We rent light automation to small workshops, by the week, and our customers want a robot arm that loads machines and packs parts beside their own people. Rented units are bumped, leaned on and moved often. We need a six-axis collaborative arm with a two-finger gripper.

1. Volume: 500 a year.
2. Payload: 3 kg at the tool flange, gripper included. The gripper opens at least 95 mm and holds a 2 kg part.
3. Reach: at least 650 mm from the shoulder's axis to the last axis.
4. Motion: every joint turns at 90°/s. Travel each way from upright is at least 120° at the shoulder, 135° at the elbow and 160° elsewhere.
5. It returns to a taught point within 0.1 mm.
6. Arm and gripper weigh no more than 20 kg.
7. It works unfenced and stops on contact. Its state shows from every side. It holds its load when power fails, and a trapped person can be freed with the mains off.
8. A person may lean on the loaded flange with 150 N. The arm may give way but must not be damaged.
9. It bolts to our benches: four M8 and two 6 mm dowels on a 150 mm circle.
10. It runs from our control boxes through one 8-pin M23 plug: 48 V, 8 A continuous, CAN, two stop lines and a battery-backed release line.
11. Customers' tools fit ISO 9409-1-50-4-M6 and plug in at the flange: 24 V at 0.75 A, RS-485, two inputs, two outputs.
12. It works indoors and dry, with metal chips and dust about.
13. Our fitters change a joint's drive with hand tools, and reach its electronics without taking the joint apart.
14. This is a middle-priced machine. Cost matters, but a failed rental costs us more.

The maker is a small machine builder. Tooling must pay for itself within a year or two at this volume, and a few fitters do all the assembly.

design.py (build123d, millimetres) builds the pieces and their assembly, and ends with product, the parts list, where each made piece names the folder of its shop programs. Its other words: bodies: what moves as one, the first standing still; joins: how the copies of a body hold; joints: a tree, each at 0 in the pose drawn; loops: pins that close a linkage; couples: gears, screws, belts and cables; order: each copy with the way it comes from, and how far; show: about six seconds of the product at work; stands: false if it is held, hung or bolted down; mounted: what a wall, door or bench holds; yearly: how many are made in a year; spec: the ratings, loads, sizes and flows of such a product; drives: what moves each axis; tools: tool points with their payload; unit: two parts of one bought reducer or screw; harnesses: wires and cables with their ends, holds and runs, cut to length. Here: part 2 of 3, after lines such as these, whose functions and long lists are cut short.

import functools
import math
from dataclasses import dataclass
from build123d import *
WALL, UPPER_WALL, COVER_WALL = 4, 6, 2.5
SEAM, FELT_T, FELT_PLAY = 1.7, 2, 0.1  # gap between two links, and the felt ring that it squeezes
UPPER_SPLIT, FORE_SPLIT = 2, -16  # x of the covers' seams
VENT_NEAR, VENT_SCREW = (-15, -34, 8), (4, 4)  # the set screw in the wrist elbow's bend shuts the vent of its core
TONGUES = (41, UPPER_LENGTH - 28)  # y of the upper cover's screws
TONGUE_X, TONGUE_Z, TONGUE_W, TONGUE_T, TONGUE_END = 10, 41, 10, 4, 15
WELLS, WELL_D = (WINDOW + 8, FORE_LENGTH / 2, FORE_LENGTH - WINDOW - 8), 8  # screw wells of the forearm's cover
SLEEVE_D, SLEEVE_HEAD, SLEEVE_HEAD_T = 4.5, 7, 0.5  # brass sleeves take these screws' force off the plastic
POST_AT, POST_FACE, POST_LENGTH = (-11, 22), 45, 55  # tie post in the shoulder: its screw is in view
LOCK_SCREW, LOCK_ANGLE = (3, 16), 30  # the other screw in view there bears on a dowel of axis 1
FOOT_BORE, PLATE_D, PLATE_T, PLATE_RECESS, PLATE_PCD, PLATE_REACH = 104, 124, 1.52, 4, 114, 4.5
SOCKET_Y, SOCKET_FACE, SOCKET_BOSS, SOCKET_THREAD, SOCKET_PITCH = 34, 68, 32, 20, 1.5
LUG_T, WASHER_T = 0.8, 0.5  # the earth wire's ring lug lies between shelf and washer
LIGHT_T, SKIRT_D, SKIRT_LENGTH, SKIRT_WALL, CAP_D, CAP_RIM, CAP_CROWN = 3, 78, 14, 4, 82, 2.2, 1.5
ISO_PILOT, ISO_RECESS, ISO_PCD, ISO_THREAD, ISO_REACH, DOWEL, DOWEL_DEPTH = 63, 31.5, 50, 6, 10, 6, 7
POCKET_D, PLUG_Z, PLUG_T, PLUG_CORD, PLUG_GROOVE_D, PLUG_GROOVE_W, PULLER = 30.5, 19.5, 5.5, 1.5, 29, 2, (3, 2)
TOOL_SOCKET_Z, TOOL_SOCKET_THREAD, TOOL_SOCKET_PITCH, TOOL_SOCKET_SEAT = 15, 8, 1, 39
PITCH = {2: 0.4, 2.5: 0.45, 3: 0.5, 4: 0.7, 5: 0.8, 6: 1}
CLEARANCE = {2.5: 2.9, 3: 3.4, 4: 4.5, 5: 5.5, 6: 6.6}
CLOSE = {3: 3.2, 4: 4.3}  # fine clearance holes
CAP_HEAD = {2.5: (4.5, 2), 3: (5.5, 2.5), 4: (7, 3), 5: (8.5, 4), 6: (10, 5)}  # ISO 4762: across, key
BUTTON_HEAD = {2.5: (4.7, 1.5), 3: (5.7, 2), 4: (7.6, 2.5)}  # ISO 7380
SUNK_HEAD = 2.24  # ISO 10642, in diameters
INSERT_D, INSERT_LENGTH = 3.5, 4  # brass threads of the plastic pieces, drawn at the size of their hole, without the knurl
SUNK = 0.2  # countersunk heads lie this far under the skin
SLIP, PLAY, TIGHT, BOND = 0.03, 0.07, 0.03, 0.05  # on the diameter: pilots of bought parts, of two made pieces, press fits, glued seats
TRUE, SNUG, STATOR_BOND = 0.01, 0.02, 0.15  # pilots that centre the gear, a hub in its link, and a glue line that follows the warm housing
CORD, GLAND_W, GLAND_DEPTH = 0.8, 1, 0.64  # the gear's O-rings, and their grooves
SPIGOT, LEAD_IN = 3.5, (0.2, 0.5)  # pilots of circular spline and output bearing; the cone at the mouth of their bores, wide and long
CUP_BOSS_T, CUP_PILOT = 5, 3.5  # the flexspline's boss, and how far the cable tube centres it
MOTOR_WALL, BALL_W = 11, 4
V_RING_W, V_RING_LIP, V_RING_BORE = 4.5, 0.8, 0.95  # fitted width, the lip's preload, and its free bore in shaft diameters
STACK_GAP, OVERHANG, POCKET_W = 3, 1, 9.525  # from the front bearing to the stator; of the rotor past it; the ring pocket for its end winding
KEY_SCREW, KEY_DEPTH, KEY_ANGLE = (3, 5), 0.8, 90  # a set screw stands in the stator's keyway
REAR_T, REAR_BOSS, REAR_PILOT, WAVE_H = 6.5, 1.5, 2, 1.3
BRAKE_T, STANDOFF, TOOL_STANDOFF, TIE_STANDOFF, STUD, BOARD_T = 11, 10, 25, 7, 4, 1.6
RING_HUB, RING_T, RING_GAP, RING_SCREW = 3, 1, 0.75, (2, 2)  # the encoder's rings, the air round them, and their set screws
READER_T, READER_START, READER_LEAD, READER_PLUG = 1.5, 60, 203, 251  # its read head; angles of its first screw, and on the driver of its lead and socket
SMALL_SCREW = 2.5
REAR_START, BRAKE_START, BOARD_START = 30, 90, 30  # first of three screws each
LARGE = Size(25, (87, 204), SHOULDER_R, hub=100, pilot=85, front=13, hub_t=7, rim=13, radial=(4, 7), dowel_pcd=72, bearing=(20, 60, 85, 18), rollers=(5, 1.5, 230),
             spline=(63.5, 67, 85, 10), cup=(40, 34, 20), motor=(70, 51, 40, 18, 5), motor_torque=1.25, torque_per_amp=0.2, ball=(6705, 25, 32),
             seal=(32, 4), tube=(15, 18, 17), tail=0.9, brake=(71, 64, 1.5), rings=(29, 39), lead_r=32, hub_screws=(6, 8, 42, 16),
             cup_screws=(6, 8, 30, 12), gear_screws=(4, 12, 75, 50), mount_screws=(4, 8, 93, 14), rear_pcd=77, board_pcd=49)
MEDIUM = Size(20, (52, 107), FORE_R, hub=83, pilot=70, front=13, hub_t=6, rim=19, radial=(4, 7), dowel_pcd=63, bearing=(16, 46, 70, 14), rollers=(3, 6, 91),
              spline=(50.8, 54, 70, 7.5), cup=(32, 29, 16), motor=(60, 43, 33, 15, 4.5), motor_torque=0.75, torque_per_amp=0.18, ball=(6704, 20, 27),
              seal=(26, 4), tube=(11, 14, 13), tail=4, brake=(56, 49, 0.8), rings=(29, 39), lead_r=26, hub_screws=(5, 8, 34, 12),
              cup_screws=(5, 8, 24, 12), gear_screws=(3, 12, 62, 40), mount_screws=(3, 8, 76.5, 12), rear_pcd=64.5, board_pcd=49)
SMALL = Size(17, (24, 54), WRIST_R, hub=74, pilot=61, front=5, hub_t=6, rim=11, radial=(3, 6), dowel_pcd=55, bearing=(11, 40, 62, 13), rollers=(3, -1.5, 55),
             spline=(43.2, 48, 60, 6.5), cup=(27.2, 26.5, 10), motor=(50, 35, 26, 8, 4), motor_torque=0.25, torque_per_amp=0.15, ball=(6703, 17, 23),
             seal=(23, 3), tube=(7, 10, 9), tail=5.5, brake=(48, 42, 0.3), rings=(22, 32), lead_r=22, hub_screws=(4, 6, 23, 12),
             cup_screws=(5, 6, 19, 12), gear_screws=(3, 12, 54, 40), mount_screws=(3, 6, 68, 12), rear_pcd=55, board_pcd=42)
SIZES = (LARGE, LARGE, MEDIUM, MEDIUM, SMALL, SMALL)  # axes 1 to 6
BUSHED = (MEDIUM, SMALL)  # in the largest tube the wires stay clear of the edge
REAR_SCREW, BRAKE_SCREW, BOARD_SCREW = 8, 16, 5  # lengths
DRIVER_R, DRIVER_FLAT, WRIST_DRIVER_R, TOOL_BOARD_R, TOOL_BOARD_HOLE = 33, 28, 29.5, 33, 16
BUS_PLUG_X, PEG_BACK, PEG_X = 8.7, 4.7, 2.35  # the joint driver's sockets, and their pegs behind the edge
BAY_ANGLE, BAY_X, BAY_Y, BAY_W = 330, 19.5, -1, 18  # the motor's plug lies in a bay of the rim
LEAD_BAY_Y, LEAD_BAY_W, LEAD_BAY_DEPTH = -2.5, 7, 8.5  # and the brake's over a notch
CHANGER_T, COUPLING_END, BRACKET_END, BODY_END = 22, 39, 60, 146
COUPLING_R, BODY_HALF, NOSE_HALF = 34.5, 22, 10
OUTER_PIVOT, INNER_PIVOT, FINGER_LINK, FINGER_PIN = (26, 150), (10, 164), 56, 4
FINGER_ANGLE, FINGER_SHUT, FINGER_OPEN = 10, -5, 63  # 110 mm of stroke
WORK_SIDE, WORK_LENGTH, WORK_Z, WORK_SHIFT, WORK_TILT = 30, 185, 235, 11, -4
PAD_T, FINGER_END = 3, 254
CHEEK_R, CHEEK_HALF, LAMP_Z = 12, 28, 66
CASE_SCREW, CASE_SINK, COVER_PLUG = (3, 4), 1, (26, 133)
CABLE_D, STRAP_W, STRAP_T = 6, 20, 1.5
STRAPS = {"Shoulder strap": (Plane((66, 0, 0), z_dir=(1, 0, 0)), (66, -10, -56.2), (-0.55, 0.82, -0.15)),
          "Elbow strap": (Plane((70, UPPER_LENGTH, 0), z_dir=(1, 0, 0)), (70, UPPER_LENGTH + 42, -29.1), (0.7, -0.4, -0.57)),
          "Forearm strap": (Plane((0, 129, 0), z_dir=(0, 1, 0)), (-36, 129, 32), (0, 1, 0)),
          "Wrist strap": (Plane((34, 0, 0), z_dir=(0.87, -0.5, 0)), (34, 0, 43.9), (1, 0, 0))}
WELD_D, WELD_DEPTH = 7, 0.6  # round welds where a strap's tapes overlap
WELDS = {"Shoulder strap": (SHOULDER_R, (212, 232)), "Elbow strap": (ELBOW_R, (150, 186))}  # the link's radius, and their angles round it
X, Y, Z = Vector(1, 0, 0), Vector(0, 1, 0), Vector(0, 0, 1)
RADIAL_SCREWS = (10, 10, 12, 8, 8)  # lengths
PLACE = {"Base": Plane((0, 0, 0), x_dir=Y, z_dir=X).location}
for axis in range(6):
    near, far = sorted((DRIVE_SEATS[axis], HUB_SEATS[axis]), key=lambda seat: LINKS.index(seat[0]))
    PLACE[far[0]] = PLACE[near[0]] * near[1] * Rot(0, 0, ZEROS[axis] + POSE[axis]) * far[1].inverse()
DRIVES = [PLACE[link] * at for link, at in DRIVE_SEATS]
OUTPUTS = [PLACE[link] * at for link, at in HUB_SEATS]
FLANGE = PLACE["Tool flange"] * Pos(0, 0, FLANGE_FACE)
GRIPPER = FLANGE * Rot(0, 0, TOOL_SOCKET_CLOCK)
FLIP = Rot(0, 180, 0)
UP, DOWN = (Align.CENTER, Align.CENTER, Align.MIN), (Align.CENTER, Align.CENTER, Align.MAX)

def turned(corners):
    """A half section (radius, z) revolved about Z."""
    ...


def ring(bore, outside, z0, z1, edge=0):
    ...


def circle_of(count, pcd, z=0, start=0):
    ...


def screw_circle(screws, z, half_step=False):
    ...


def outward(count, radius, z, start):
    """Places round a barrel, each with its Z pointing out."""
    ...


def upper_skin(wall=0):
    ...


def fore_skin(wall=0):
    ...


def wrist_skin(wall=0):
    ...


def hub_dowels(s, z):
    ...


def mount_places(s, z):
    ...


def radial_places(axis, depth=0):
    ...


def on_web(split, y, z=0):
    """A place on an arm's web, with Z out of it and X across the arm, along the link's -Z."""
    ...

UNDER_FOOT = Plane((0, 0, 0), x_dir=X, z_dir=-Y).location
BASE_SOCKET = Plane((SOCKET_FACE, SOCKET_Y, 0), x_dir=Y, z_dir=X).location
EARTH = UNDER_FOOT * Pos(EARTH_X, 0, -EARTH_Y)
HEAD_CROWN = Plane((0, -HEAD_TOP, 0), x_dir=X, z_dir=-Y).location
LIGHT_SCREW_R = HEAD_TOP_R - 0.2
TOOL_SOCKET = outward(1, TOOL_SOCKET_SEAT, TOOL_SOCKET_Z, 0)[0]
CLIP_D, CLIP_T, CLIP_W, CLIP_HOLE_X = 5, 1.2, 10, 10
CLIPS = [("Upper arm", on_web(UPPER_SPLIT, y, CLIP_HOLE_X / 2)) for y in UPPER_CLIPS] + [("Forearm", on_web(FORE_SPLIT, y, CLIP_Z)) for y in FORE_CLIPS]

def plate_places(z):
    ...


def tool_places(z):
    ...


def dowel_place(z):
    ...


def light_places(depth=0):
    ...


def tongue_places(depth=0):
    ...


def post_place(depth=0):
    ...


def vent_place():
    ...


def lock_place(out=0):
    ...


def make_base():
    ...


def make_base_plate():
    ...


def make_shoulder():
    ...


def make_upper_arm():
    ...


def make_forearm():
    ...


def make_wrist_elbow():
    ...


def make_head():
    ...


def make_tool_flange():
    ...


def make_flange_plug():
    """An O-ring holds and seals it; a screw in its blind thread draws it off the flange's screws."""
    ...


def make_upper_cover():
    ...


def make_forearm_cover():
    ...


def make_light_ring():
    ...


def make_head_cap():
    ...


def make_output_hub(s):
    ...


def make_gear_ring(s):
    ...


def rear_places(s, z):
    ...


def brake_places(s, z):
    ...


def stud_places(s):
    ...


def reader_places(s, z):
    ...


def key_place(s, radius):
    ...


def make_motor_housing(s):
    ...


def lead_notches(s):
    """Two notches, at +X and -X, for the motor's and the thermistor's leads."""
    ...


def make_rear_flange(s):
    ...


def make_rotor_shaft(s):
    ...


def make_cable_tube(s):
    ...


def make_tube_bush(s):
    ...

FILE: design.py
def make_felt_ring(s):
    with BuildPart() as part:
        with BuildSketch():
            Circle(s.skin - 0.2)
            Circle((s.hub + FELT_PLAY) / 2, mode=Mode.SUBTRACT)
        extrude(amount=FELT_T)  # as cut; the links squeeze it to the seam's width
    return part.part


# ---- Boards
def board_holes(s):
    return circle_of(3, s.board_pcd, 0, BOARD_START)


def make_joint_driver():
    with BuildPart() as part:
        with BuildSketch():
            Circle(DRIVER_R)
            Circle(LARGE.tube[2] / 2 + 0.75, mode=Mode.SUBTRACT)
            with Locations((0, DRIVER_FLAT + DRIVER_R)):
                Rectangle(2 * DRIVER_R, 2 * DRIVER_R, mode=Mode.SUBTRACT)
            with Locations(Rot(0, 0, BAY_ANGLE) * Pos(BAY_X - 6.5, BAY_Y)):  # bay for the motor's plug and leads
                RectangleRounded(DRIVER_R, BAY_W, 1.5, align=Align.MIN, mode=Mode.SUBTRACT)
            with Locations((-DRIVER_R, LEAD_BAY_Y)):  # notch for the brake's and the thermistor's leads
                RectangleRounded(2 * LEAD_BAY_DEPTH, LEAD_BAY_W, 2, mode=Mode.SUBTRACT)
        extrude(amount=BOARD_T)
        with Locations(board_holes(LARGE)):
            Hole(1.35)
        with Locations([(x + peg, DRIVER_FLAT - PEG_BACK) for x in (BUS_PLUG_X, -BUS_PLUG_X) for peg in (PEG_X, -PEG_X)]):
            Hole(1.5)
    return part.part


def make_wrist_driver():
    with BuildPart() as part:
        with BuildSketch():
            Circle(WRIST_DRIVER_R)
            Circle(SMALL.tube[2] / 2 + 0.75, mode=Mode.SUBTRACT)
            with PolarLocations(WRIST_DRIVER_R, 2):  # notches for the leads
                RectangleRounded(18, 8, 2, mode=Mode.SUBTRACT)
        extrude(amount=BOARD_T)
        with Locations(board_holes(SMALL)):
            Hole(1.35)
    return part.part


def make_tool_board():
    with BuildPart() as part:
        Cylinder(TOOL_BOARD_R, BOARD_T, align=UP)
        Hole(TOOL_BOARD_HOLE / 2)
        with Locations(board_holes(SMALL)):
            Hole(1.35)
    return part.part


# ---- Bought parts of a drive
def raceway(s, race):
    """The V in which the rollers run, from the rear to the front."""
    half, mid = s.rollers[0] / math.sqrt(2), s.rollers[1]
    return [(race, mid - half), (race + half, mid), (race, mid + half)]


def make_bearing_outer(s):
    race, pilot, collar = s.bearing[1] / 2 + 0.05, (s.spline[1] - TRUE) / 2, s.spline[0] / 2  # its pilot is a collar round the flexspline's cup
    d = s.gear_screws[0]
    with BuildPart() as part:
        add(turned([(race, s.front - 1), (s.bearing[2] / 2, s.front - 1, 0.5), (s.bearing[2] / 2, s.z_back, 0.5), (pilot, s.z_back), (pilot, s.z_back - SPIGOT, 0.3),
                    (collar, s.z_back - SPIGOT), (collar, s.z_back - 1, 1), (race, s.z_back - 1), *raceway(s, race)]))
        with Locations(screw_circle(s.gear_screws, s.front)):
            CounterBoreHole(CLEARANCE[d] / 2, CAP_HEAD[d][0] / 2 + 0.25, s.front - s.z_gear_screw)
    return part.part


def output_threads(s):
    """The inner ring's tapped holes: place, thread, depth."""
    return ([(at, s.hub_screws[0], s.hub_screws[3] - s.hub_t + 2) for at in screw_circle(s.hub_screws, s.front)]
            + [(at * FLIP, s.cup_screws[0], s.cup_screws[3] - CUP_BOSS_T + 2) for at in screw_circle(s.cup_screws, s.z_back, True)])


def make_bearing_inner(s):
    bore, race = s.bearing[0] / 2, s.bearing[1] / 2
    with BuildPart() as part:
        add(turned([(bore, s.front - 2, 0.5), (bore + 2.1, s.front - 2), (bore + 2.1, s.front), (race, s.front, 0.3), *raceway(s, race)[::-1],
                    (race, s.z_back, 0.3), (bore, s.z_back)]))
        for at, d, depth in output_threads(s):
            with Locations(at):
                Cylinder(d / 2, depth, align=DOWN, mode=Mode.SUBTRACT)
    return part.part


def make_circular_spline(s):
    teeth, pilot, outside = 0.501 * s.spline[0], (s.spline[1] - TRUE) / 2, s.spline[2] / 2 - 0.05  # its 202 teeth are drawn as a smooth face
    with BuildPart() as part:
        add(turned([(teeth, s.z_spline + SPIGOT), (pilot, s.z_spline + SPIGOT, 0.3), (pilot, s.z_spline), (outside, s.z_spline, 0.5), (outside, s.z_motor, 0.5),
                    (pilot, s.z_motor), (pilot, s.z_motor - SPIGOT, 0.3), (teeth, s.z_motor - SPIGOT)]))
        with Locations(screw_circle(s.gear_screws, s.z_spline)):
            Hole(CLEARANCE[s.gear_screws[0]] / 2)
    return part.part


def make_flexspline(s):
    r, t, boss, bore, z = 0.4965 * s.spline[0], 0.012 * s.spline[0], s.cup[0] / 2, s.cup[2] / 2, s.z_back - 2.5
    with BuildPart() as part:
        add(turned([(bore, s.z_back), (boss, s.z_back), (boss, z), (r - t / 2, z, 3 * t), (r - t / 2, s.z_spline + t), (r, s.z_spline), (r, s.z_motor),
                    (r - 1.5 * t, s.z_motor), (r - 1.5 * t, z - t, 2.5 * t), (boss, z - t), (boss, s.z_back - CUP_BOSS_T), (bore, s.z_back - CUP_BOSS_T)]))
        with Locations(screw_circle(s.cup_screws, s.z_back, True)):
            Hole(CLEARANCE[s.cup_screws[0]] / 2)
    return part.part


def make_wave_generator(s):
    pitch, bore, mid = s.spline[0], (s.ball[1] - 1) / 2, s.z_motor + s.spline[3] / 2  # its ellipse, a few tenths, isn't drawn
    with BuildPart() as part:
        add(turned([(bore, s.z_spline), (0.385 * pitch, s.z_spline), (0.385 * pitch, mid - 0.5), (0.435 * pitch, mid - 0.5), (0.435 * pitch, s.z_spline),
                    (0.476 * pitch, s.z_spline, 0.3), (0.476 * pitch, s.z_motor), (bore + 3, s.z_motor), (bore + 3, s.z_motor - 1), (bore, s.z_motor - 1, 0.2)]))
        with Locations(circle_of(23, 0.82 * pitch, mid)):
            Sphere(0.035 * pitch)
    return part.part


def make_stator_stack(s):
    outside, gap, _, stack, _ = s.motor
    with BuildPart() as part:
        with BuildSketch(Plane.XY.offset(s.z_stack - stack)):
            Circle(outside / 2)
            Circle(gap / 2, mode=Mode.SUBTRACT)
            with PolarLocations(gap / 2, 18):
                Rectangle(2.4, 1.2, mode=Mode.SUBTRACT)  # slot mouths
            with PolarLocations(outside / 2, 1, KEY_ANGLE):
                Rectangle(2 * KEY_DEPTH, KEY_SCREW[0] + 0.1, mode=Mode.SUBTRACT)  # keyway
        extrude(amount=stack)
        chamfer(part.edges().filter_by(GeomType.CIRCLE).group_by(SortBy.RADIUS)[-1], 0.3)
    return part.part


def make_windings(s):
    outside, gap, _, stack, tall = s.motor
    with BuildPart() as part:
        for z, end in ((s.z_stack, s.z_stack + tall), (s.z_stack - stack, s.z_stack - stack - tall)):
            add(turned([(gap / 2 + 1.3, z), (outside / 2 - 1.8, z), (outside / 2 - 1.8, end, 1), (gap / 2 + 1.3, end, 1)]))
            with Locations(circle_of(18, (outside + gap) / 2, end, 10)):
                Box(10, 0.9, 1.5 * tall, mode=Mode.SUBTRACT)  # between the coils
    return part.part


def make_rotor(s):
    _, gap, bore, stack, _ = s.motor
    with BuildPart() as part:
        add(ring(bore, gap - 1.2, s.z_stack - stack - OVERHANG, s.z_stack + OVERHANG, 0.3))
        with Locations(circle_of(20, gap - 1.2, s.z_stack - stack / 2)):
            Box(4, 0.5, stack + 2 * OVERHANG, mode=Mode.SUBTRACT)  # between the magnets
    return part.part


def make_ball_outer(s):
    mid = (s.ball[1] + s.ball[2]) / 4
    return turned([(mid + 0.6, 0), (s.ball[2] / 2, 0, 0.3), (s.ball[2] / 2, BALL_W, 0.3), (mid + 0.6, BALL_W), (mid + 0.6, BALL_W - 0.3), (mid - 0.57, BALL_W - 0.3),
                   (mid - 0.57, 2.6), (mid - 1.07, 2.5), (mid - 1.07, 1.5), (mid - 0.57, 1.4), (mid - 0.57, 0.3), (mid + 0.6, 0.3)])  # with its balls and shields


def make_ball_inner(s):
    mid = (s.ball[1] + s.ball[2]) / 4
    return turned([(s.ball[1] / 2, 0, 0.3), (mid - 0.6, 0), (mid - 0.6, 1.38), (mid - 1.1, 1.48), (mid - 1.1, 2.52), (mid - 0.6, 2.62), (mid - 0.6, BALL_W), (s.ball[1] / 2, BALL_W, 0.3)])


def make_lip_seal(s):
    shaft, outside, wide = s.track / 2, s.seal[0] / 2, s.seal[1]  # drawn as fitted: lip and rim are sold a few tenths tighter
    return turned([(shaft + 0.5, 0), (outside, 0, 0.3), (outside, wide), (outside - 1, wide), (outside - 1, 1), (shaft + 1.2, 1),
                   (shaft + 0.7, wide - 0.5), (shaft, wide - 0.5), (shaft, wide - 1)])


def make_wave_spring(s):
    sheet, outside = 0.3, s.ball[2] / 2 - 0.4
    rise = (WAVE_H - sheet) / 2
    rims = [Edge.make_spline([(r * math.cos(a), r * math.sin(a), rise + rise * math.cos(3 * a)) for a in (math.radians(10 * k) for k in range(36))], periodic=True)
            for r in (outside - 1.5, outside)]
    with BuildPart() as part:
        extrude(Face.make_surface_from_curves(*rims), sheet, dir=Z)
    return part.part


def make_o_ring(bore, cord):
    with BuildPart() as part:
        Torus((bore + cord) / 2, cord / 2)
    return part.part


def make_v_ring(s):
    """It keeps the grease out of the hollow shaft. Drawn free: it is stretched on the cable tube, and the wave generator's face bends its lip back."""
    bore, tip = V_RING_BORE * s.tube[1] / 2, -V_RING_LIP
    return turned([(bore, V_RING_W), (bore + 3, V_RING_W, 0.3), (bore + 3, 2), (bore + 1.2, 2), (bore + 4.4, tip + 0.5), (bore + 4.2, tip), (bore + 3.7, tip), (bore, 1.5)])


def brake_threads(s):
    return stud_places(s) + reader_places(s, s.z_end)


def make_brake_body(s):
    """Coil pot and friction plate, with the room for disc and armature between them."""
    bore, room, outside, z = s.ball[1] / 2 + 2.5, s.brake[1] / 2 - 2.5, s.brake[0] / 2, s.z_brake
    with BuildPart() as part:
        add(turned([(bore, z), (outside, z, 0.3), (outside, s.z_end, 0.3), (bore, s.z_end), (bore, z - 5), (room, z - 5), (room, z - 1.5), (bore, z - 1.5)]))
        extrude(Pos(0, 0, s.z_end) * lead_notches(s), BRAKE_T, mode=Mode.SUBTRACT)
        with Locations(brake_places(s, s.z_end)):
            Hole(CLEARANCE[SMALL_SCREW] / 2)
        with Locations(brake_threads(s)):
            Hole(SMALL_SCREW / 2, STUD + 1)
    return part.part


def make_brake_armature(s):
    return ring(s.ball[1] + 5, s.brake[1] - 5.5, s.z_brake - 5, s.z_brake - 3.4)  # drawn released


def make_brake_disc(s):
    """Its hub slides on the shaft's flats, between the journal and the encoder ring."""
    hub, rim, z = s.ball[1] / 2 + 2, s.brake[1] / 2 - 3, s.z_brake
    with BuildPart() as part:
        add(turned([(0, z - 0.5), (hub, z - 0.5), (hub, z - 1.6), (rim, z - 1.6), (rim, z - 3.3), (hub, z - 3.3), (hub, s.z_ring + 0.1), (0, s.z_ring + 0.1)]))
        with BuildSketch(Plane.XY.offset(s.z_ring)):
            Circle((s.ball[1] - 1) / 2)
            Rectangle(s.flats, s.ball[1], mode=Mode.INTERSECT)
        extrude(amount=BRAKE_T, mode=Mode.SUBTRACT)
    return part.part


def motor_ring_screw(s, radius=0):
    return outward(1, radius or (s.ring_bore - SLIP) / 2 + RING_SCREW[1], s.z_ring - RING_HUB / 2, 0)[0]


def output_ring_screw(s):
    return outward(1, (s.tube[2] - SLIP) / 2 + RING_SCREW[1], s.z_track - RING_HUB / 2, 0)[0]


def make_motor_ring(s):
    bore, recess, outside, web_z = s.ring_bore / 2, s.rings[0] / 2 + 1, s.rings[1] / 2, s.z_ring - RING_HUB
    with BuildPart() as part:
        add(turned([(bore, s.z_ring, 0.1), (outside, s.z_ring), (outside, s.z_track), (recess, s.z_track), (recess, web_z), (bore, web_z)]))
        with Locations(motor_ring_screw(s, outside)):
            Hole(RING_SCREW[0] / 2, outside)
    return part.part


def make_output_ring(s):
    bore, hub, outside, z = s.tube[2] / 2, s.tube[2] / 2 + RING_SCREW[1], s.rings[0] / 2, s.z_track
    with BuildPart() as part:
        add(turned([(bore, z + RING_T, 0.1), (outside, z + RING_T), (outside, z), (hub, z), (hub, z - RING_HUB), (bore, z - RING_HUB)]))
        with Locations(output_ring_screw(s)):
            Hole(RING_SCREW[0] / 2, hub)
    return part.part


def make_read_head(s):
    """A cap over both rings, with the coils and electronics potted in its floor."""
    hole, wall, floor = s.tube[2] / 2 + RING_SCREW[1] + RING_GAP, s.rings[1] / 2 + RING_GAP, s.z_track - RING_GAP
    with BuildPart() as part:
        add(turned([(wall, s.z_end), (s.reader_r, s.z_end), (s.reader_r, floor - READER_T), (hole, floor - READER_T), (hole, floor), (wall, floor)]))
        with BuildSketch(Plane.XY.offset(s.z_end)):  # ears
            SlotCenterToCenter(s.board_pcd, 5.5, rotation=READER_START)
            Circle(wall, mode=Mode.SUBTRACT)
        extrude(amount=-READER_T)
        with Locations(reader_places(s, s.z_end)):
            Hole(1.35)
    return part.part


# ---- Standard parts. Cap screws are of class 12.9; screws go in with thread locker, but for the earth's and those that hold plastic.
def screw(d, length, head, key):
    """A socket screw from the half section of its head."""
    top = head[0][1]
    with BuildPart() as part:
        add(turned([(0, top), *head, (d / 2, -length, 0.1 * d), (0, -length)]))
        with BuildSketch(Plane.XY.offset(top)):
            RegularPolygon(key / 2, 6, major_radius=False)
        extrude(amount=-0.4 * d, mode=Mode.SUBTRACT)
    return part.part


@functools.cache
def make_cap_screw(d, length):  # ISO 4762
    return screw(d, length, [(CAP_HEAD[d][0] / 2, d, 0.1 * d), (CAP_HEAD[d][0] / 2, 0), (d / 2, 0)], CAP_HEAD[d][1])


@functools.cache
def make_button_screw(d, length):  # ISO 7380
    r, key = BUTTON_HEAD[d][0] / 2, BUTTON_HEAD[d][1]
    return screw(d, length, [(0.45 * r, 0.55 * d), (0.8 * r, 0.35 * d), (r, 0.1 * d), (r, 0), (d / 2, 0)], key)


@functools.cache
def make_sunk_screw(d, length):  # ISO 10642
    r = SUNK_HEAD * d / 2
    return screw(d, length, [(r, 0), (d / 2, d / 2 - r)], BUTTON_HEAD[d][1])


@functools.cache
def make_set_screw(d, length):  # ISO 4026
    return screw(d, length, [(d / 2, 0)], d / 2)


def make_cover_sleeve():
    top = COVER_WALL + SLEEVE_HEAD_T
    return turned([(CLOSE[3] / 2, 0), (SLEEVE_D / 2, 0), (SLEEVE_D / 2, COVER_WALL), (SLEEVE_HEAD / 2, COVER_WALL), (SLEEVE_HEAD / 2, top), (CLOSE[3] / 2, top)])


def make_standoff(d, length, stud):
    with BuildPart() as part:
        with BuildSketch():
            RegularPolygon(1.25 + d / 2, 6, major_radius=False)
        extrude(amount=length)
        if stud:
            Cylinder(d / 2, stud, align=DOWN)
        with Locations((0, 0, length)):
            Hole(d / 2, 2.2 * d)
    return part.part


def make_insert():
    return ring(SMALL_SCREW, INSERT_D, -INSERT_LENGTH, 0)


def make_toothed_washer():  # DIN 6798 A, drawn pressed flat
    with BuildPart() as part:
        with BuildSketch():
            Circle(4)
            Circle(2.15, mode=Mode.SUBTRACT)
            with PolarLocations(4, 11):
                Rectangle(2, 0.4, mode=Mode.SUBTRACT)
        extrude(amount=WASHER_T)
    return part.part


def make_dowel():  # ISO 2338
    return turned([(0, 0), (DOWEL / 2, 0, 0.6), (DOWEL / 2, 12, 0.6), (0, 12)])


def make_cable_clip():
    mid = CLIP_D / 2 + CLIP_T
    with BuildPart() as part:
        with BuildSketch(Plane.XZ):
            Rectangle(CLIP_HOLE_X + 5, 2 * CLIP_T, align=(Align.MIN, Align.MIN))
            with Locations((0, mid)):
                Circle(mid)
                Circle(CLIP_D / 2, mode=Mode.SUBTRACT)
        extrude(amount=CLIP_W / 2, both=True)
        fillet(part.edges().filter_by(Axis.Z).group_by(Axis.X)[-1], 4)
        with Locations((CLIP_HOLE_X, 0)):
            Hole(2.2)
    return part.part


def make_socket(thread, stud, flats, nose, length, contacts):
    """A round panel socket: its thread below z = 0, a hexagon, and the nose with the contacts."""
    with BuildPart() as part:
        Cylinder(thread / 2, stud, align=DOWN)
        with BuildSketch():
            RegularPolygon(flats / 2, 6, major_radius=False)
        extrude(amount=4)
        Cylinder(nose / 2, length, align=UP)
        with Locations((0, 0, length)):
            Hole(0.4 * nose, 0.2 * length)
            with PolarLocations(0.25 * nose, contacts):
                Hole(0.045 * nose, 0.6 * length)
    return part.part


# ---- Quick changer and gripper, bought
def make_changer():
    """Robot side, to ISO 9409-1-50-4-M6, with its cable holder."""
    with BuildPart() as part:
        add(turned([(0, -4), ((ISO_RECESS - SLIP) / 2, -4, 0.5), ((ISO_RECESS - SLIP) / 2, 0), (ISO_PILOT / 2 + 0.3, 0), (ISO_PILOT / 2 + 0.3, -5, 0.5),
                    (36, -5, 1), (36, 9, 2), (32, 9), (32, CHANGER_T), (0, CHANGER_T)]))
        with BuildSketch(Plane.XY.offset(1).rotated((0, 0, 35))):
            with Locations((35, 0)):
                RectangleRounded(12, 22, 4)
        extrude(amount=11)
        with Locations(outward(1, 33, 4, 215)):  # the lug across from it
            Cone(4, 2.5, 5, align=UP)
        with Locations(tool_places(CHANGER_T)):
            CounterBoreHole(CLEARANCE[ISO_THREAD] / 2, 5.5, CHANGER_T - 6)
        with Locations(dowel_place(0)):
            Hole(DOWEL / 2 + 0.02, 6)
        with Locations(outward(1, 31, CHANGER_T - 7, 160)):  # the end of its locking rod
            add(ring(5, 9, 0, 2.5, 0.5))
    return part.part


def make_coupling():
    with BuildPart() as part:
        add(turned([(0, CHANGER_T), (COUPLING_R, CHANGER_T, 1), (COUPLING_R, COUPLING_END, 1), (0, COUPLING_END)]))
        with BuildSketch(outward(1, COUPLING_R - 2, CHANGER_T + 8, -45)[0]):  # release button
            RectangleRounded(10, 16, 3)
        extrude(amount=4)
    return part.part


GLAND = Plane((27, -9, BRACKET_END + 1), z_dir=(0.5, -0.55, -0.67)).location
GLAND_LENGTH = 14
LAMP = Plane.XZ.offset(CHEEK_HALF).location * Pos(0, LAMP_Z)
BODY_SCREWS = [Pos(24.6, y, 76) * Rot(0, 90, 0) for y in (-7, 17)] + [Pos(32, 0, 103) * Rot(0, 115, 0)]
PAD_SCREWS = [Pos(WORK_SIDE / 2 + PAD_T + 7, 0, FINGER_END - back) * Rot(0, 90, 0) for back in (8, 23)]


def cheek(side):
    """Half of the round boss on which the body tilts in its bracket."""
    with BuildSketch(Plane.XZ) as half:
        with Locations((0, BRACKET_END)):
            Circle(CHEEK_R)
        with Locations((0, BRACKET_END - side * CHEEK_R)):
            Rectangle(3 * CHEEK_R, 2 * CHEEK_R, mode=Mode.SUBTRACT)
    return half.sketch


def case_hole():
    head, shank, floor = BUTTON_HEAD[CASE_SCREW[0]][0] / 2 + 0.3, CASE_SCREW[0] / 2, -CASE_SINK - CASE_SCREW[1] - 1
    return turned([(0, 2), (head, 2), (head, -CASE_SINK), (shank, -CASE_SINK), (shank, floor), (0, floor)])


def make_gripper_bracket():
    with BuildPart() as part:
        add(turned([(0, COUPLING_END), (COUPLING_R - 1, COUPLING_END), (COUPLING_R + 0.5, COUPLING_END + 11), (BODY_HALF + 6, BRACKET_END), (0, BRACKET_END)]))
        fillet(part.edges().filter_by(GeomType.CIRCLE).group_by(SortBy.RADIUS)[-1], 6)
        extrude(cheek(-1), CHEEK_HALF, both=True)
        with Locations(GLAND * Pos(0, 0, 5)):
            Cone(4.5, 3.5, GLAND_LENGTH - 5, align=UP)
    return part.part


def body_outline(inset):
    half = [(24 - inset, BRACKET_END + inset), (25 - inset, 88), (36 - inset, 112), (36 - inset, BODY_END - 10), (30 - inset, BODY_END - 4 - inset)]
    with BuildSketch() as outline:
        Polygon(*half, *[(-x, z) for x, z in half[::-1]], align=None)
        fillet(outline.vertices().filter_by_position(Axis.Y, 80, BODY_END), 6)
    return outline.sketch


def strut(a, b, width):
    """A round-ended bar between two pins, as a sketch."""
    way = Vector(b) - Vector(a)
    with BuildSketch() as bar:
        with Locations((Vector(a) + Vector(b)) / 2):
            SlotCenterToCenter(way.length, width, rotation=math.degrees(math.atan2(way.Y, way.X)))
    return bar.sketch


def along_link(pivot, length=FINGER_LINK):
    return pivot[0] + length * math.sin(math.radians(FINGER_ANGLE)), pivot[1] + length * math.cos(math.radians(FINGER_ANGLE))


def pin_place(pivot):
    return Plane.XZ.location * Pos(*pivot)


def make_gripper_body():
    with BuildPart() as part:
        extrude(Plane.XZ * body_outline(0), BODY_HALF, both=True)
        with BuildSketch(Plane.XZ):  # the nose that carries the four pivots
            Polygon((-OUTER_PIVOT[0] - 4, 135), (OUTER_PIVOT[0] + 4, 135), (OUTER_PIVOT[0] + 4, OUTER_PIVOT[1]), INNER_PIVOT,
                    (-INNER_PIVOT[0], INNER_PIVOT[1]), (-OUTER_PIVOT[0] - 4, OUTER_PIVOT[1]), align=None)
            for side in (1, -1):
                pivots = [(side * x, z) for x, z in (OUTER_PIVOT, INNER_PIVOT)]
                add(strut(*pivots, 9))
                with Locations(pivots):
                    Circle(FINGER_PIN / 2 + 0.03, mode=Mode.SUBTRACT)
        extrude(amount=NOSE_HALF, both=True)
        with Locations([Rot(0, 0, turn) * at for turn in (0, 180) for at in BODY_SCREWS]):
            add(case_hole(), mode=Mode.SUBTRACT)
    return part.part


def make_gripper_cover():
    with BuildPart() as part:
        extrude(Plane.XZ.offset(BODY_HALF) * body_outline(1), 2)
        chamfer(part.faces().sort_by(Axis.Y)[0].edges(), 1)
        extrude(Pos(0, -BODY_HALF) * cheek(1), CHEEK_HALF - BODY_HALF)
    return part.part


def make_cover_plug():
    return turned([(0, 0), (5.5, 0), (4.5, 4, 1.5), (0, 4)])


def make_status_lamp():
    return turned([(0, 0), (2.5, 0), (2.5, 1.2, 0.8), (0, 1.2)])


def finger_link(pivot, width, half):
    """Two cheeks astride nose and fingertip, joined by a web."""
    with BuildPart() as part:
        extrude(Plane.XZ * strut(pivot, along_link(pivot), width), half, both=True)
        with Locations([pin_place(end) * Rot(0, 0, -FINGER_ANGLE) for end in (pivot, along_link(pivot))]):
            Box(30, 30, 2 * NOSE_HALF + 0.4, mode=Mode.SUBTRACT)
            Hole(FINGER_PIN / 2)
    return part.part


def make_outer_link():
    with BuildPart() as part:
        add(finger_link(OUTER_PIVOT, 16, NOSE_HALF + 6))
        with Locations([Pos(0, side * (NOSE_HALF + 11), along_link(OUTER_PIVOT)[1] - 5) * Rot(side * 8, 0, 0) for side in (1, -1)]):
            Box(100, 14, 40, mode=Mode.SUBTRACT)  # it narrows toward the fingertip
        for side in (1, -1):
            add(pin_place(OUTER_PIVOT) * ring(FINGER_PIN, 10, side * (NOSE_HALF + 4), side * BODY_HALF, 1.5))  # knob on the pivot
            with BuildSketch(Plane.XZ.offset(side * (NOSE_HALF + 6))):  # recess in the cheek
                add(Pos(-3.5, 0) * strut(along_link(OUTER_PIVOT, 16), along_link(OUTER_PIVOT, 30), 6))
            extrude(amount=2, both=True, mode=Mode.SUBTRACT)
    return part.part


def make_inner_link():
    with BuildPart() as part:
        add(finger_link(INNER_PIVOT, 8, NOSE_HALF + 3))
        for y in (NOSE_HALF + 0.2, -NOSE_HALF - 3):  # toothed sectors keep both fingers in step; drawn smooth
            with BuildSketch(pin_place(INNER_PIVOT) * Pos(0, 0, y) * Rot(0, 0, 10)):
                Circle(INNER_PIVOT[0] - 0.2)
                Polygon((0, 0), (-20, 14), (-20, -20), align=None, mode=Mode.INTERSECT)
                Circle(FINGER_PIN / 2, mode=Mode.SUBTRACT)
            extrude(amount=2.8)
    return part.part


def make_fingertip():
    outer, inner, back = along_link(OUTER_PIVOT), along_link(INNER_PIVOT), WORK_SIDE / 2 + PAD_T
    with BuildPart() as part:
        with BuildSketch(Plane.XZ):
            add(strut(outer, inner, 8))
            Polygon((back, inner[1]), outer, (back + 9, inner[1] + 4), (back + 7, FINGER_END - 1), (back, FINGER_END - 1), align=None)
            with Locations(outer, inner):
                Circle(FINGER_PIN / 2 + 0.03, mode=Mode.SUBTRACT)
        extrude(amount=NOSE_HALF, both=True)
        with Locations(pin_place(outer)):  # the knuckle is forked
            Cylinder(6, 7, mode=Mode.SUBTRACT)
        with Locations(PAD_SCREWS):
            add(case_hole(), mode=Mode.SUBTRACT)
    return part.part


def make_finger_pad():
    with BuildPart() as part:
        with BuildSketch(Plane.YZ.offset(WORK_SIDE / 2)):
            with Locations((0, FINGER_END - 12.5)):
                RectangleRounded(2 * NOSE_HALF + 3, 27, 3)
        extrude(amount=PAD_T)
    return part.part


def make_finger_pin():
    return turned([(0, -NOSE_HALF - 6.5), (FINGER_PIN / 2, -NOSE_HALF - 6.5, 0.4), (FINGER_PIN / 2, NOSE_HALF + 6.5, 0.4), (0, NOSE_HALF + 6.5)])


def make_safety_lever():
    """The bright flap over each knuckle, which stops the gripper when it is pressed."""
    with BuildPart() as part:
        with BuildSketch(Plane.XZ):
            Polygon((36, 106), (39, 106), (46, 146), (44, 151), (42, 146), (40, 134), (36, 132), align=None)
        extrude(amount=9.5, both=True)
        with Locations(pin_place((41, 136))):
            Cylinder(2.2, 27)
        with Locations(pin_place((37.8, 110))):
            Cylinder(1.3, 22)
        with Locations((40, 0, 117)):
            Box(12, 7, 10, mode=Mode.SUBTRACT)
    return part.part


def make_workpiece():
    with BuildPart() as part:
        with BuildSketch(Plane.XZ):
            RectangleRounded(WORK_SIDE, WORK_SIDE, 2)
            Circle(3.4, mode=Mode.SUBTRACT)
            with PolarLocations(0, 4):
                Polygon((6, -4), (10, -8), (13, -8), (13, -4), (16, -4), (16, 4), (13, 4), (13, 8), (10, 8), (6, 4), align=None, mode=Mode.SUBTRACT)
        extrude(amount=WORK_LENGTH / 2, both=True)
    return part.part


def make_strap(name, skin):
    """Hook-and-loop tape round a link and over the gripper's cable."""
    plane, at, way = STRAPS[name]
    r, lift = CABLE_D / 2, Vector(at) - plane.origin
    across = Plane(at, x_dir=lift.cross(Vector(way)), z_dir=way)
    with BuildPart() as part:
        add(skin(-STRAP_T))
        for grow, mode in ((STRAP_T, Mode.ADD), (0, Mode.SUBTRACT)):
            with BuildSketch(across):
                with Locations((0, -r)):
                    SlotCenterToCenter(2 * r, 2 * (r + grow), rotation=90)
            extrude(amount=1.5 * STRAP_W + 1 - grow, both=True, mode=mode)
        with Locations(plane):
            Box(130, 130, STRAP_W, mode=Mode.INTERSECT)
        add(skin(), mode=Mode.SUBTRACT)
        if name in WELDS:
            radius, angles = WELDS[name]
            with Locations([Pos(plane.origin) * Rot(angle, 0, 0) * Pos(0, 0, radius + STRAP_T) for angle in angles]):
                Hole(WELD_D / 2, WELD_DEPTH)
    return part.part


# ---- Places
def copies(piece, places):
    return [at * piece for at in places]


def fixed(s, places=(Location(),)):
    return [DRIVES[axis] * at for axis in range(6) if SIZES[axis] is s for at in places]


def output(s, places=(Location(),)):
    return [OUTPUTS[axis] * at for axis in range(6) if SIZES[axis] is s for at in places]


def screw_for(screws):
    return make_cap_screw(screws[0], screws[3])


def ball_places(s):
    return [Pos(0, 0, s.z_wall), Pos(0, 0, s.z_rear - BALL_W)]


def o_ring_places(s):
    return [Pos(0, 0, z) for z in (s.z_back - GLAND_DEPTH / 2, s.z_spline + GLAND_DEPTH / 2, s.z_motor - GLAND_DEPTH / 2)]


def cup_places(s):
    return [at * FLIP for at in screw_circle(s.cup_screws, s.z_back - CUP_BOSS_T, True)]


def link_screws(*axes):
    return [OUTPUTS[axis] * at for axis in axes for at in radial_places(axis, SUNK)]

def on_boards(holes):
    return [TOP_BOARDS[axis] * board_holes(SIZES[axis])[hole] * Pos(0, 0, BOARD_T) for axis, hole in holes]


KEY_SCREWS = [at * key_place(s, s.motor[0] / 2 - KEY_DEPTH + KEY_SCREW[1]) for at, s in zip(DRIVES, SIZES)]
RING_SCREWS = [at for axis, s in enumerate(SIZES) for at in (DRIVES[axis] * motor_ring_screw(s), OUTPUTS[axis] * output_ring_screw(s))]
BOARDS = [at * Pos(0, 0, s.z_board) * FLIP for at, s in zip(DRIVES, SIZES)]
TOOL_BOARD = BOARDS[5] * Pos(0, 0, BOARD_T + TOOL_STANDOFF)
TOP_BOARDS = BOARDS[:5] + [TOOL_BOARD]
TIED = [(0, 0), (1, 0), (2, 0), (3, 0), (4, 1), (5, 0)]  # axis and hole where a short standoff holds the board, and the wires are tied to it
MAST = (4, 0)  # a long one, from whose top they bow into the cable tube
SCREWED = [(axis, hole) for axis in range(6) for hole in range(3) if (axis, hole) not in (*TIED, MAST)]
COVER_SCREWS = [PLACE["Forearm"] * on_web(FORE_SPLIT, y) for y in WELLS]
FINGERS = [GRIPPER, GRIPPER * Rot(0, 0, 180)]
FINGER_PINS = (OUTER_PIVOT, along_link(OUTER_PIVOT), INNER_PIVOT, along_link(INNER_PIVOT))
UNDERSIDE = PLACE["Base"] * UNDER_FOOT
CROWN = PLACE["Head"] * HEAD_CROWN
VENT = PLACE["Wrist elbow"] * vent_place() * Pos(0, 0, -SUNK)
# The inserts stand proud of the plastic, so that the screws clamp brass to metal
COVER_INSERTS = [PLACE["Upper arm"] * Pos(TONGUE_X, y) * Rot(turn, 0, 0) * Pos(0, 0, TONGUE_Z - SLIP) for y in TONGUES for turn in (0, 180)]
RING_INSERTS = [CROWN * at for at in light_places(LIGHT_SCREW_R - SKIRT_D / 2 + PLAY)]

if __name__ == "__main__":
    assembly = Compound(children=[
        PLACE["Base"] * make_base(),  # Base-1
        PLACE["Shoulder"] * make_shoulder(),  # Shoulder-1
        PLACE["Upper arm"] * make_upper_arm(),  # Upper arm-1
        PLACE["Upper arm"] * make_upper_cover(),  # Upper cover-1
        PLACE["Forearm"] * make_forearm(),  # Forearm-1
        PLACE["Forearm"] * make_forearm_cover(),  # Forearm cover-1
        PLACE["Wrist elbow"] * make_wrist_elbow(),  # Wrist elbow-1
        PLACE["Head"] * make_head(),  # Head-1
        CROWN * make_light_ring(),  # Light ring-1
        CROWN * Pos(0, 0, LIGHT_T - 1) * make_head_cap(),  # Head cap-1
        PLACE["Tool flange"] * make_tool_flange(),  # Tool flange-1
        PLACE["Tool flange"] * make_flange_plug(),  # Flange plug-1
        PLACE["Tool flange"] * Pos(0, 0, PLUG_Z + PLUG_T / 2) * make_o_ring(PLUG_GROOVE_D, PLUG_CORD),  # Plug O-ring-1
        PLACE["Tool flange"] * TOOL_SOCKET * make_socket(TOOL_SOCKET_THREAD, 6, 10, 8, 13, 8),  # Tool socket-1
        UNDERSIDE * Pos(0, 0, -PLATE_RECESS) * make_base_plate(),  # Base plate-1
        PLACE["Base"] * BASE_SOCKET * make_socket(SOCKET_THREAD, 8, 25, 23, 26, 8),  # Base socket-1
        PLACE["Base"] * EARTH * Pos(0, 0, LUG_T) * make_toothed_washer(),  # Earth washer-1
        PLACE["Base"] * EARTH * Pos(0, 0, LUG_T + WASHER_T) * make_button_screw(4, 8),  # Earth screw-1
        PLACE["Shoulder"] * Pos(*POST_AT, POST_LENGTH - POST_FACE) * FLIP * make_standoff(3, POST_LENGTH, 0),  # Tie post-1
        PLACE["Shoulder"] * post_place(SUNK) * make_sunk_screw(3, 12),  # Post screw-1
        PLACE["Shoulder"] * lock_place() * make_set_screw(*LOCK_SCREW),  # Dowel set screw-1
        VENT * make_set_screw(*VENT_SCREW),  # Vent screw-1
        *copies(make_button_screw(3, 6), [UNDERSIDE * at for at in plate_places(PLATE_T - PLATE_RECESS)]),  # Plate screw
        *copies(make_motor_housing(LARGE), fixed(LARGE)),  # Motor housing 25
        *copies(make_lip_seal(LARGE), fixed(LARGE, [Pos(0, 0, LARGE.z_seal)])),  # Lip seal 25
        *copies(make_ball_outer(LARGE), fixed(LARGE, ball_places(LARGE))),  # Rotor bearing outer ring 25
        *copies(make_ball_inner(LARGE), fixed(LARGE, ball_places(LARGE))),  # Rotor bearing inner ring 25
        *copies(make_stator_stack(LARGE), fixed(LARGE)),  # Stator stack 25
        *copies(make_windings(LARGE), fixed(LARGE)),  # Stator windings 25
        *copies(make_rotor(LARGE), fixed(LARGE)),  # Motor rotor 25
        *copies(make_rotor_shaft(LARGE), fixed(LARGE)),  # Rotor shaft 25
        *copies(make_wave_spring(LARGE), fixed(LARGE, [Pos(0, 0, LARGE.z_rear - BALL_W - WAVE_H)])),  # Wave spring 25
        *copies(make_rear_flange(LARGE), fixed(LARGE)),  # Rear flange 25
        *copies(make_wave_generator(LARGE), fixed(LARGE)),  # Wave generator 25
        *copies(make_circular_spline(LARGE), fixed(LARGE)),  # Circular spline 25
        *copies(make_flexspline(LARGE), output(LARGE)),  # Flexspline 25
        *copies(make_o_ring(LARGE.spline[1], CORD), fixed(LARGE, o_ring_places(LARGE))),  # O-ring 25
        *copies(make_gear_ring(LARGE), fixed(LARGE)),  # Gear ring 25
        *copies(make_bearing_outer(LARGE), fixed(LARGE)),  # Output bearing outer ring 25
        *copies(make_bearing_inner(LARGE), output(LARGE)),  # Output bearing inner ring 25
        *copies(make_cable_tube(LARGE), output(LARGE)),  # Cable tube 25
        *copies(make_v_ring(LARGE), output(LARGE, [Pos(0, 0, LARGE.z_spline)])),  # V-ring 25
        *copies(make_brake_body(LARGE), fixed(LARGE)),  # Brake body 25
        *copies(make_brake_armature(LARGE), fixed(LARGE)),  # Brake armature 25
        *copies(make_brake_disc(LARGE), fixed(LARGE)),  # Brake disc 25
        *copies(make_motor_ring(LARGE), fixed(LARGE)),  # Motor encoder ring 25
        *copies(make_output_ring(LARGE), output(LARGE)),  # Output encoder ring 25
        *copies(make_read_head(LARGE), fixed(LARGE)),  # Encoder head 25
        *copies(make_output_hub(LARGE), output(LARGE)),  # Output hub 25
        *copies(make_felt_ring(LARGE), output(LARGE, [Pos(0, 0, -FELT_T / 2)])),  # Felt ring 25
        *copies(screw_for(LARGE.cup_screws), output(LARGE, cup_places(LARGE))),  # Cup screw 25
        *copies(screw_for(LARGE.gear_screws), fixed(LARGE, screw_circle(LARGE.gear_screws, LARGE.z_gear_screw))),  # Gear screw 25
        *copies(screw_for(LARGE.mount_screws), fixed(LARGE, mount_places(LARGE, LARGE.z_mount))),  # Mount screw 25
        *copies(screw_for(LARGE.hub_screws), output(LARGE, screw_circle(LARGE.hub_screws, LARGE.z_hub))),  # Hub screw 25
        *copies(make_motor_housing(MEDIUM), fixed(MEDIUM)),  # Motor housing 20
        *copies(make_lip_seal(MEDIUM), fixed(MEDIUM, [Pos(0, 0, MEDIUM.z_seal)])),  # Lip seal 20
        *copies(make_ball_outer(MEDIUM), fixed(MEDIUM, ball_places(MEDIUM))),  # Rotor bearing outer ring 20
        *copies(make_ball_inner(MEDIUM), fixed(MEDIUM, ball_places(MEDIUM))),  # Rotor bearing inner ring 20
        *copies(make_stator_stack(MEDIUM), fixed(MEDIUM)),  # Stator stack 20
        *copies(make_windings(MEDIUM), fixed(MEDIUM)),  # Stator windings 20
        *copies(make_rotor(MEDIUM), fixed(MEDIUM)),  # Motor rotor 20
        *copies(make_rotor_shaft(MEDIUM), fixed(MEDIUM)),  # Rotor shaft 20
        *copies(make_wave_spring(MEDIUM), fixed(MEDIUM, [Pos(0, 0, MEDIUM.z_rear - BALL_W - WAVE_H)])),  # Wave spring 20
        *copies(make_rear_flange(MEDIUM), fixed(MEDIUM)),  # Rear flange 20
        *copies(make_wave_generator(MEDIUM), fixed(MEDIUM)),  # Wave generator 20
        *copies(make_circular_spline(MEDIUM), fixed(MEDIUM)),  # Circular spline 20
        *copies(make_flexspline(MEDIUM), output(MEDIUM)),  # Flexspline 20
        *copies(make_o_ring(MEDIUM.spline[1], CORD), fixed(MEDIUM, o_ring_places(MEDIUM))),  # O-ring 20
        *copies(make_gear_ring(MEDIUM), fixed(MEDIUM)),  # Gear ring 20
        *copies(make_bearing_outer(MEDIUM), fixed(MEDIUM)),  # Output bearing outer ring 20
        *copies(make_bearing_inner(MEDIUM), output(MEDIUM)),  # Output bearing inner ring 20
        *copies(make_cable_tube(MEDIUM), output(MEDIUM)),  # Cable tube 20
        *copies(make_tube_bush(MEDIUM), output(MEDIUM)),  # Tube bush 20
        *copies(make_v_ring(MEDIUM), output(MEDIUM, [Pos(0, 0, MEDIUM.z_spline)])),  # V-ring 20
        *copies(make_brake_body(MEDIUM), fixed(MEDIUM)),  # Brake body 20
        *copies(make_brake_armature(MEDIUM), fixed(MEDIUM)),  # Brake armature 20
        *copies(make_brake_disc(MEDIUM), fixed(MEDIUM)),  # Brake disc 20
        *copies(make_motor_ring(MEDIUM), fixed(MEDIUM)),  # Motor encoder ring 20
        *copies(make_output_ring(MEDIUM), output(MEDIUM)),  # Output encoder ring 20
        *copies(make_read_head(MEDIUM), fixed(MEDIUM)),  # Encoder head 20
        *copies(make_output_hub(MEDIUM), output(MEDIUM)),  # Output hub 20
        *copies(make_felt_ring(MEDIUM), output(MEDIUM, [Pos(0, 0, -FELT_T / 2)])),  # Felt ring 20
        *copies(screw_for(MEDIUM.cup_screws), output(MEDIUM, cup_places(MEDIUM))),  # Cup screw 20
        *copies(screw_for(MEDIUM.gear_screws), fixed(MEDIUM, screw_circle(MEDIUM.gear_screws, MEDIUM.z_gear_screw))),  # Gear screw 20
        *copies(screw_for(MEDIUM.mount_screws), fixed(MEDIUM, mount_places(MEDIUM, MEDIUM.z_mount))),  # Mount screw 20
        *copies(screw_for(MEDIUM.hub_screws), output(MEDIUM, screw_circle(MEDIUM.hub_screws, MEDIUM.z_hub))),  # Hub screw 20
        *copies(make_motor_housing(SMALL), fixed(SMALL)),  # Motor housing 17
        *copies(make_lip_seal(SMALL), fixed(SMALL, [Pos(0, 0, SMALL.z_seal)])),  # Lip seal 17
        *copies(make_ball_outer(SMALL), fixed(SMALL, ball_places(SMALL))),  # Rotor bearing outer ring 17
        *copies(make_ball_inner(SMALL), fixed(SMALL, ball_places(SMALL))),  # Rotor bearing inner ring 17
        *copies(make_stator_stack(SMALL), fixed(SMALL)),  # Stator stack 17
        *copies(make_windings(SMALL), fixed(SMALL)),  # Stator windings 17
        *copies(make_rotor(SMALL), fixed(SMALL)),  # Motor rotor 17
        *copies(make_rotor_shaft(SMALL), fixed(SMALL)),  # Rotor shaft 17
        *copies(make_wave_spring(SMALL), fixed(SMALL, [Pos(0, 0, SMALL.z_rear - BALL_W - WAVE_H)])),  # Wave spring 17
        *copies(make_rear_flange(SMALL), fixed(SMALL)),  # Rear flange 17
        *copies(make_wave_generator(SMALL), fixed(SMALL)),  # Wave generator 17
        *copies(make_circular_spline(SMALL), fixed(SMALL)),  # Circular spline 17
        *copies(make_flexspline(SMALL), output(SMALL)),  # Flexspline 17
        *copies(make_o_ring(SMALL.spline[1], CORD), fixed(SMALL, o_ring_places(SMALL))),  # O-ring 17
        *copies(make_gear_ring(SMALL), fixed(SMALL)),  # Gear ring 17
        *copies(make_bearing_outer(SMALL), fixed(SMALL)),  # Output bearing outer ring 17
        *copies(make_bearing_inner(SMALL), output(SMALL)),  # Output bearing inner ring 17
        *copies(make_cable_tube(SMALL), output(SMALL)),  # Cable tube 17
        *copies(make_tube_bush(SMALL), output(SMALL)),  # Tube bush 17
        *copies(make_v_ring(SMALL), output(SMALL, [Pos(0, 0, SMALL.z_spline)])),  # V-ring 17
        *copies(make_brake_body(SMALL), fixed(SMALL)),  # Brake body 17
        *copies(make_brake_armature(SMALL), fixed(SMALL)),  # Brake armature 17
        *copies(make_brake_disc(SMALL), fixed(SMALL)),  # Brake disc 17
        *copies(make_motor_ring(SMALL), fixed(SMALL)),  # Motor encoder ring 17
        *copies(make_output_ring(SMALL), output(SMALL)),  # Output encoder ring 17
        *copies(make_read_head(SMALL), fixed(SMALL)),  # Encoder head 17
        *copies(make_output_hub(SMALL), [OUTPUTS[4]]),  # Output hub 17
        *copies(make_felt_ring(SMALL), output(SMALL, [Pos(0, 0, -FELT_T / 2)])),  # Felt ring 17
        *copies(screw_for(SMALL.cup_screws), output(SMALL, cup_places(SMALL))),  # Cup screw 17
        *copies(screw_for(SMALL.gear_screws), fixed(SMALL, screw_circle(SMALL.gear_screws, SMALL.z_gear_screw))),  # Gear screw 17
        *copies(screw_for(SMALL.mount_screws), fixed(SMALL, mount_places(SMALL, SMALL.z_mount))),  # Mount screw 17
        *copies(screw_for(SMALL.hub_screws), output(SMALL, screw_circle(SMALL.hub_screws, SMALL.z_hub))),  # Hub screw 17
        *copies(make_cap_screw(SMALL_SCREW, REAR_SCREW), [drive * at for drive, s in zip(DRIVES, SIZES) for at in rear_places(s, s.z_brake)]),  # Rear screw
        *copies(make_cap_screw(SMALL_SCREW, BRAKE_SCREW), [drive * at for drive, s in zip(DRIVES, SIZES) for at in brake_places(s, s.z_end)]),  # Brake screw
        *copies(make_standoff(SMALL_SCREW, STANDOFF, STUD), [board * at * Pos(0, 0, -STANDOFF) for board, s in zip(BOARDS, SIZES) for at in board_holes(s)]),  # Standoff
        *copies(make_standoff(SMALL_SCREW, TOOL_STANDOFF, 5), [BOARDS[5] * at * Pos(0, 0, BOARD_T) for at in board_holes(SMALL)] + on_boards([MAST])),  # Long standoff
        *copies(make_standoff(SMALL_SCREW, TIE_STANDOFF, 5), on_boards(TIED)),  # Tie standoff
        *copies(make_button_screw(SMALL_SCREW, BOARD_SCREW), on_boards(SCREWED)),  # Board screw
        *copies(make_button_screw(SMALL_SCREW, BOARD_SCREW), [drive * at for drive, s in zip(DRIVES, SIZES) for at in reader_places(s, s.z_end - READER_T)]),  # Encoder screw
        *copies(make_set_screw(*RING_SCREW), RING_SCREWS),  # Ring set screw
        *copies(make_set_screw(*KEY_SCREW), KEY_SCREWS),  # Stator set screw
        *copies(make_joint_driver(), BOARDS[:4]),  # Joint driver
        *copies(make_wrist_driver(), BOARDS[4:]),  # Wrist driver
        TOOL_BOARD * make_tool_board(),  # Tool board-1
        *copies(make_sunk_screw(4, RADIAL_SCREWS[0]), link_screws(0, 1)),  # Shoulder link screw
        *copies(make_sunk_screw(4, RADIAL_SCREWS[2]), link_screws(2)),  # Elbow link screw
        *copies(make_sunk_screw(4, RADIAL_SCREWS[3]), link_screws(3)),  # Wrist link screw
        *copies(make_sunk_screw(3, RADIAL_SCREWS[4]), link_screws(4)),  # Head link screw
        *copies(make_dowel(), [hub * at * FLIP for hub, s in zip(OUTPUTS[:5], SIZES) for at in hub_dowels(s, s.z_lug + DOWEL_DEPTH)]),  # Hub dowel
        *copies(make_insert(), COVER_INSERTS + RING_INSERTS),  # Insert
        *copies(make_sunk_screw(SMALL_SCREW, 10), [PLACE["Upper arm"] * at for at in tongue_places(SUNK)]),  # Upper cover screw
        *copies(make_cover_sleeve(), COVER_SCREWS),  # Cover sleeve
        *copies(make_button_screw(3, 8), [at * Pos(0, 0, COVER_WALL + SLEEVE_HEAD_T) for at in COVER_SCREWS]),  # Forearm cover screw
        *copies(make_sunk_screw(SMALL_SCREW, 8), [CROWN * at for at in light_places(SUNK)]),  # Light ring screw
        *copies(make_cable_clip(), [PLACE[link] * at for link, at in CLIPS]),  # Cable clip
        *copies(make_button_screw(4, 8), [PLACE[link] * at * Pos(CLIP_HOLE_X, 0, 2 * CLIP_T) for link, at in CLIPS]),  # Clip screw
        FLANGE * dowel_place(-DOWEL_DEPTH) * make_dowel(),  # Dowel-1
        FLANGE * make_changer(),  # Quick changer-1
        *copies(make_cap_screw(ISO_THREAD, 16), [FLANGE * at for at in tool_places(6)]),  # Changer screw
        GRIPPER * make_coupling(),  # Gripper coupling-1
        GRIPPER * make_gripper_bracket(),  # Gripper bracket-1
        GRIPPER * make_gripper_body(),  # Gripper body-1
        *copies(make_gripper_cover(), FINGERS),  # Gripper cover
        FINGERS[1] * LAMP * make_status_lamp(),  # Status lamp-1
        FINGERS[1] * pin_place(COVER_PLUG) * Pos(0, 0, BODY_HALF + 2) * make_cover_plug(),  # Cover plug-1
        *copies(make_button_screw(*CASE_SCREW), [finger * at * Pos(0, 0, -CASE_SINK) for finger in FINGERS for at in BODY_SCREWS]),  # Gripper screw
        *copies(make_button_screw(*CASE_SCREW), [finger * at * Pos(0, 0, -CASE_SINK) for finger in FINGERS for at in PAD_SCREWS]),  # Pad screw
        *copies(make_safety_lever(), FINGERS),  # Safety flap
        *copies(make_outer_link(), FINGERS),  # Outer finger link
        *copies(make_inner_link(), FINGERS),  # Inner finger link
        *copies(make_fingertip(), FINGERS),  # Fingertip
        *copies(make_finger_pad(), FINGERS),  # Finger pad
        *copies(make_finger_pin(), [finger * pin_place(pivot) for finger in FINGERS for pivot in FINGER_PINS]),  # Finger pin
        GRIPPER * Pos(0, -WORK_SHIFT, WORK_Z) * Rot(WORK_TILT, 0, 0) * make_workpiece(),  # Workpiece-1
        PLACE["Upper arm"] * make_strap("Shoulder strap", upper_skin),  # Shoulder strap-1
        PLACE["Upper arm"] * make_strap("Elbow strap", upper_skin),  # Elbow strap-1
        PLACE["Forearm"] * make_strap("Forearm strap", fore_skin),  # Forearm strap-1
        PLACE["Wrist elbow"] * make_strap("Wrist strap", wrist_skin),  # Wrist strap-1
    ])


# ---- The product
JOINTS = ("base", "shoulder", "elbow", "wrist pitch", "wrist roll", "tool roll")
STRAPPED = dict(zip(STRAPS, ("Upper arm", "Upper arm", "Forearm", "Wrist elbow")))
EFFICIENCY, OVERLOAD = 0.7, 2.8  # of the gears; the motors' peak in rated torques


def point(at, *local):
    return [round(v, 3) for v in (at * Pos(*local)).position]


def way(at, *local):
    return [round(v, 6) for v in ((at * Pos(*local)).position - at.position).normalized()]


def named(piece, count, batch=0):
    return [f"{piece}-{batch * count + k + 1}" for k in range(count)]


def of(axis, kind, count=1):
    """The copies of one kind in the drive of an axis."""
    return named(f"{kind} {SIZES[axis].name}", count, axis % 2)


def one(axis, *kinds):
    return [of(axis, kind)[0] for kind in kinds]


def bush(axis):
    return one(axis, "Tube bush") if SIZES[axis] in BUSHED else []


def made(name, material, finish):
    return {name: {"folder": name.lower().replace(" ", "_"), "material": material, "finish": finish}}


def bought(name, material, finish, grams, **more):
    return {"bought": name, "material": material, "finish": finish, "grams": grams, **more}


def thread(at, d, depth, male=False, pitch=None):
    return {"male": male, "d": d, "pitch": pitch or PITCH[d], "from": point(at), "to": point(at, 0, 0, -depth)}
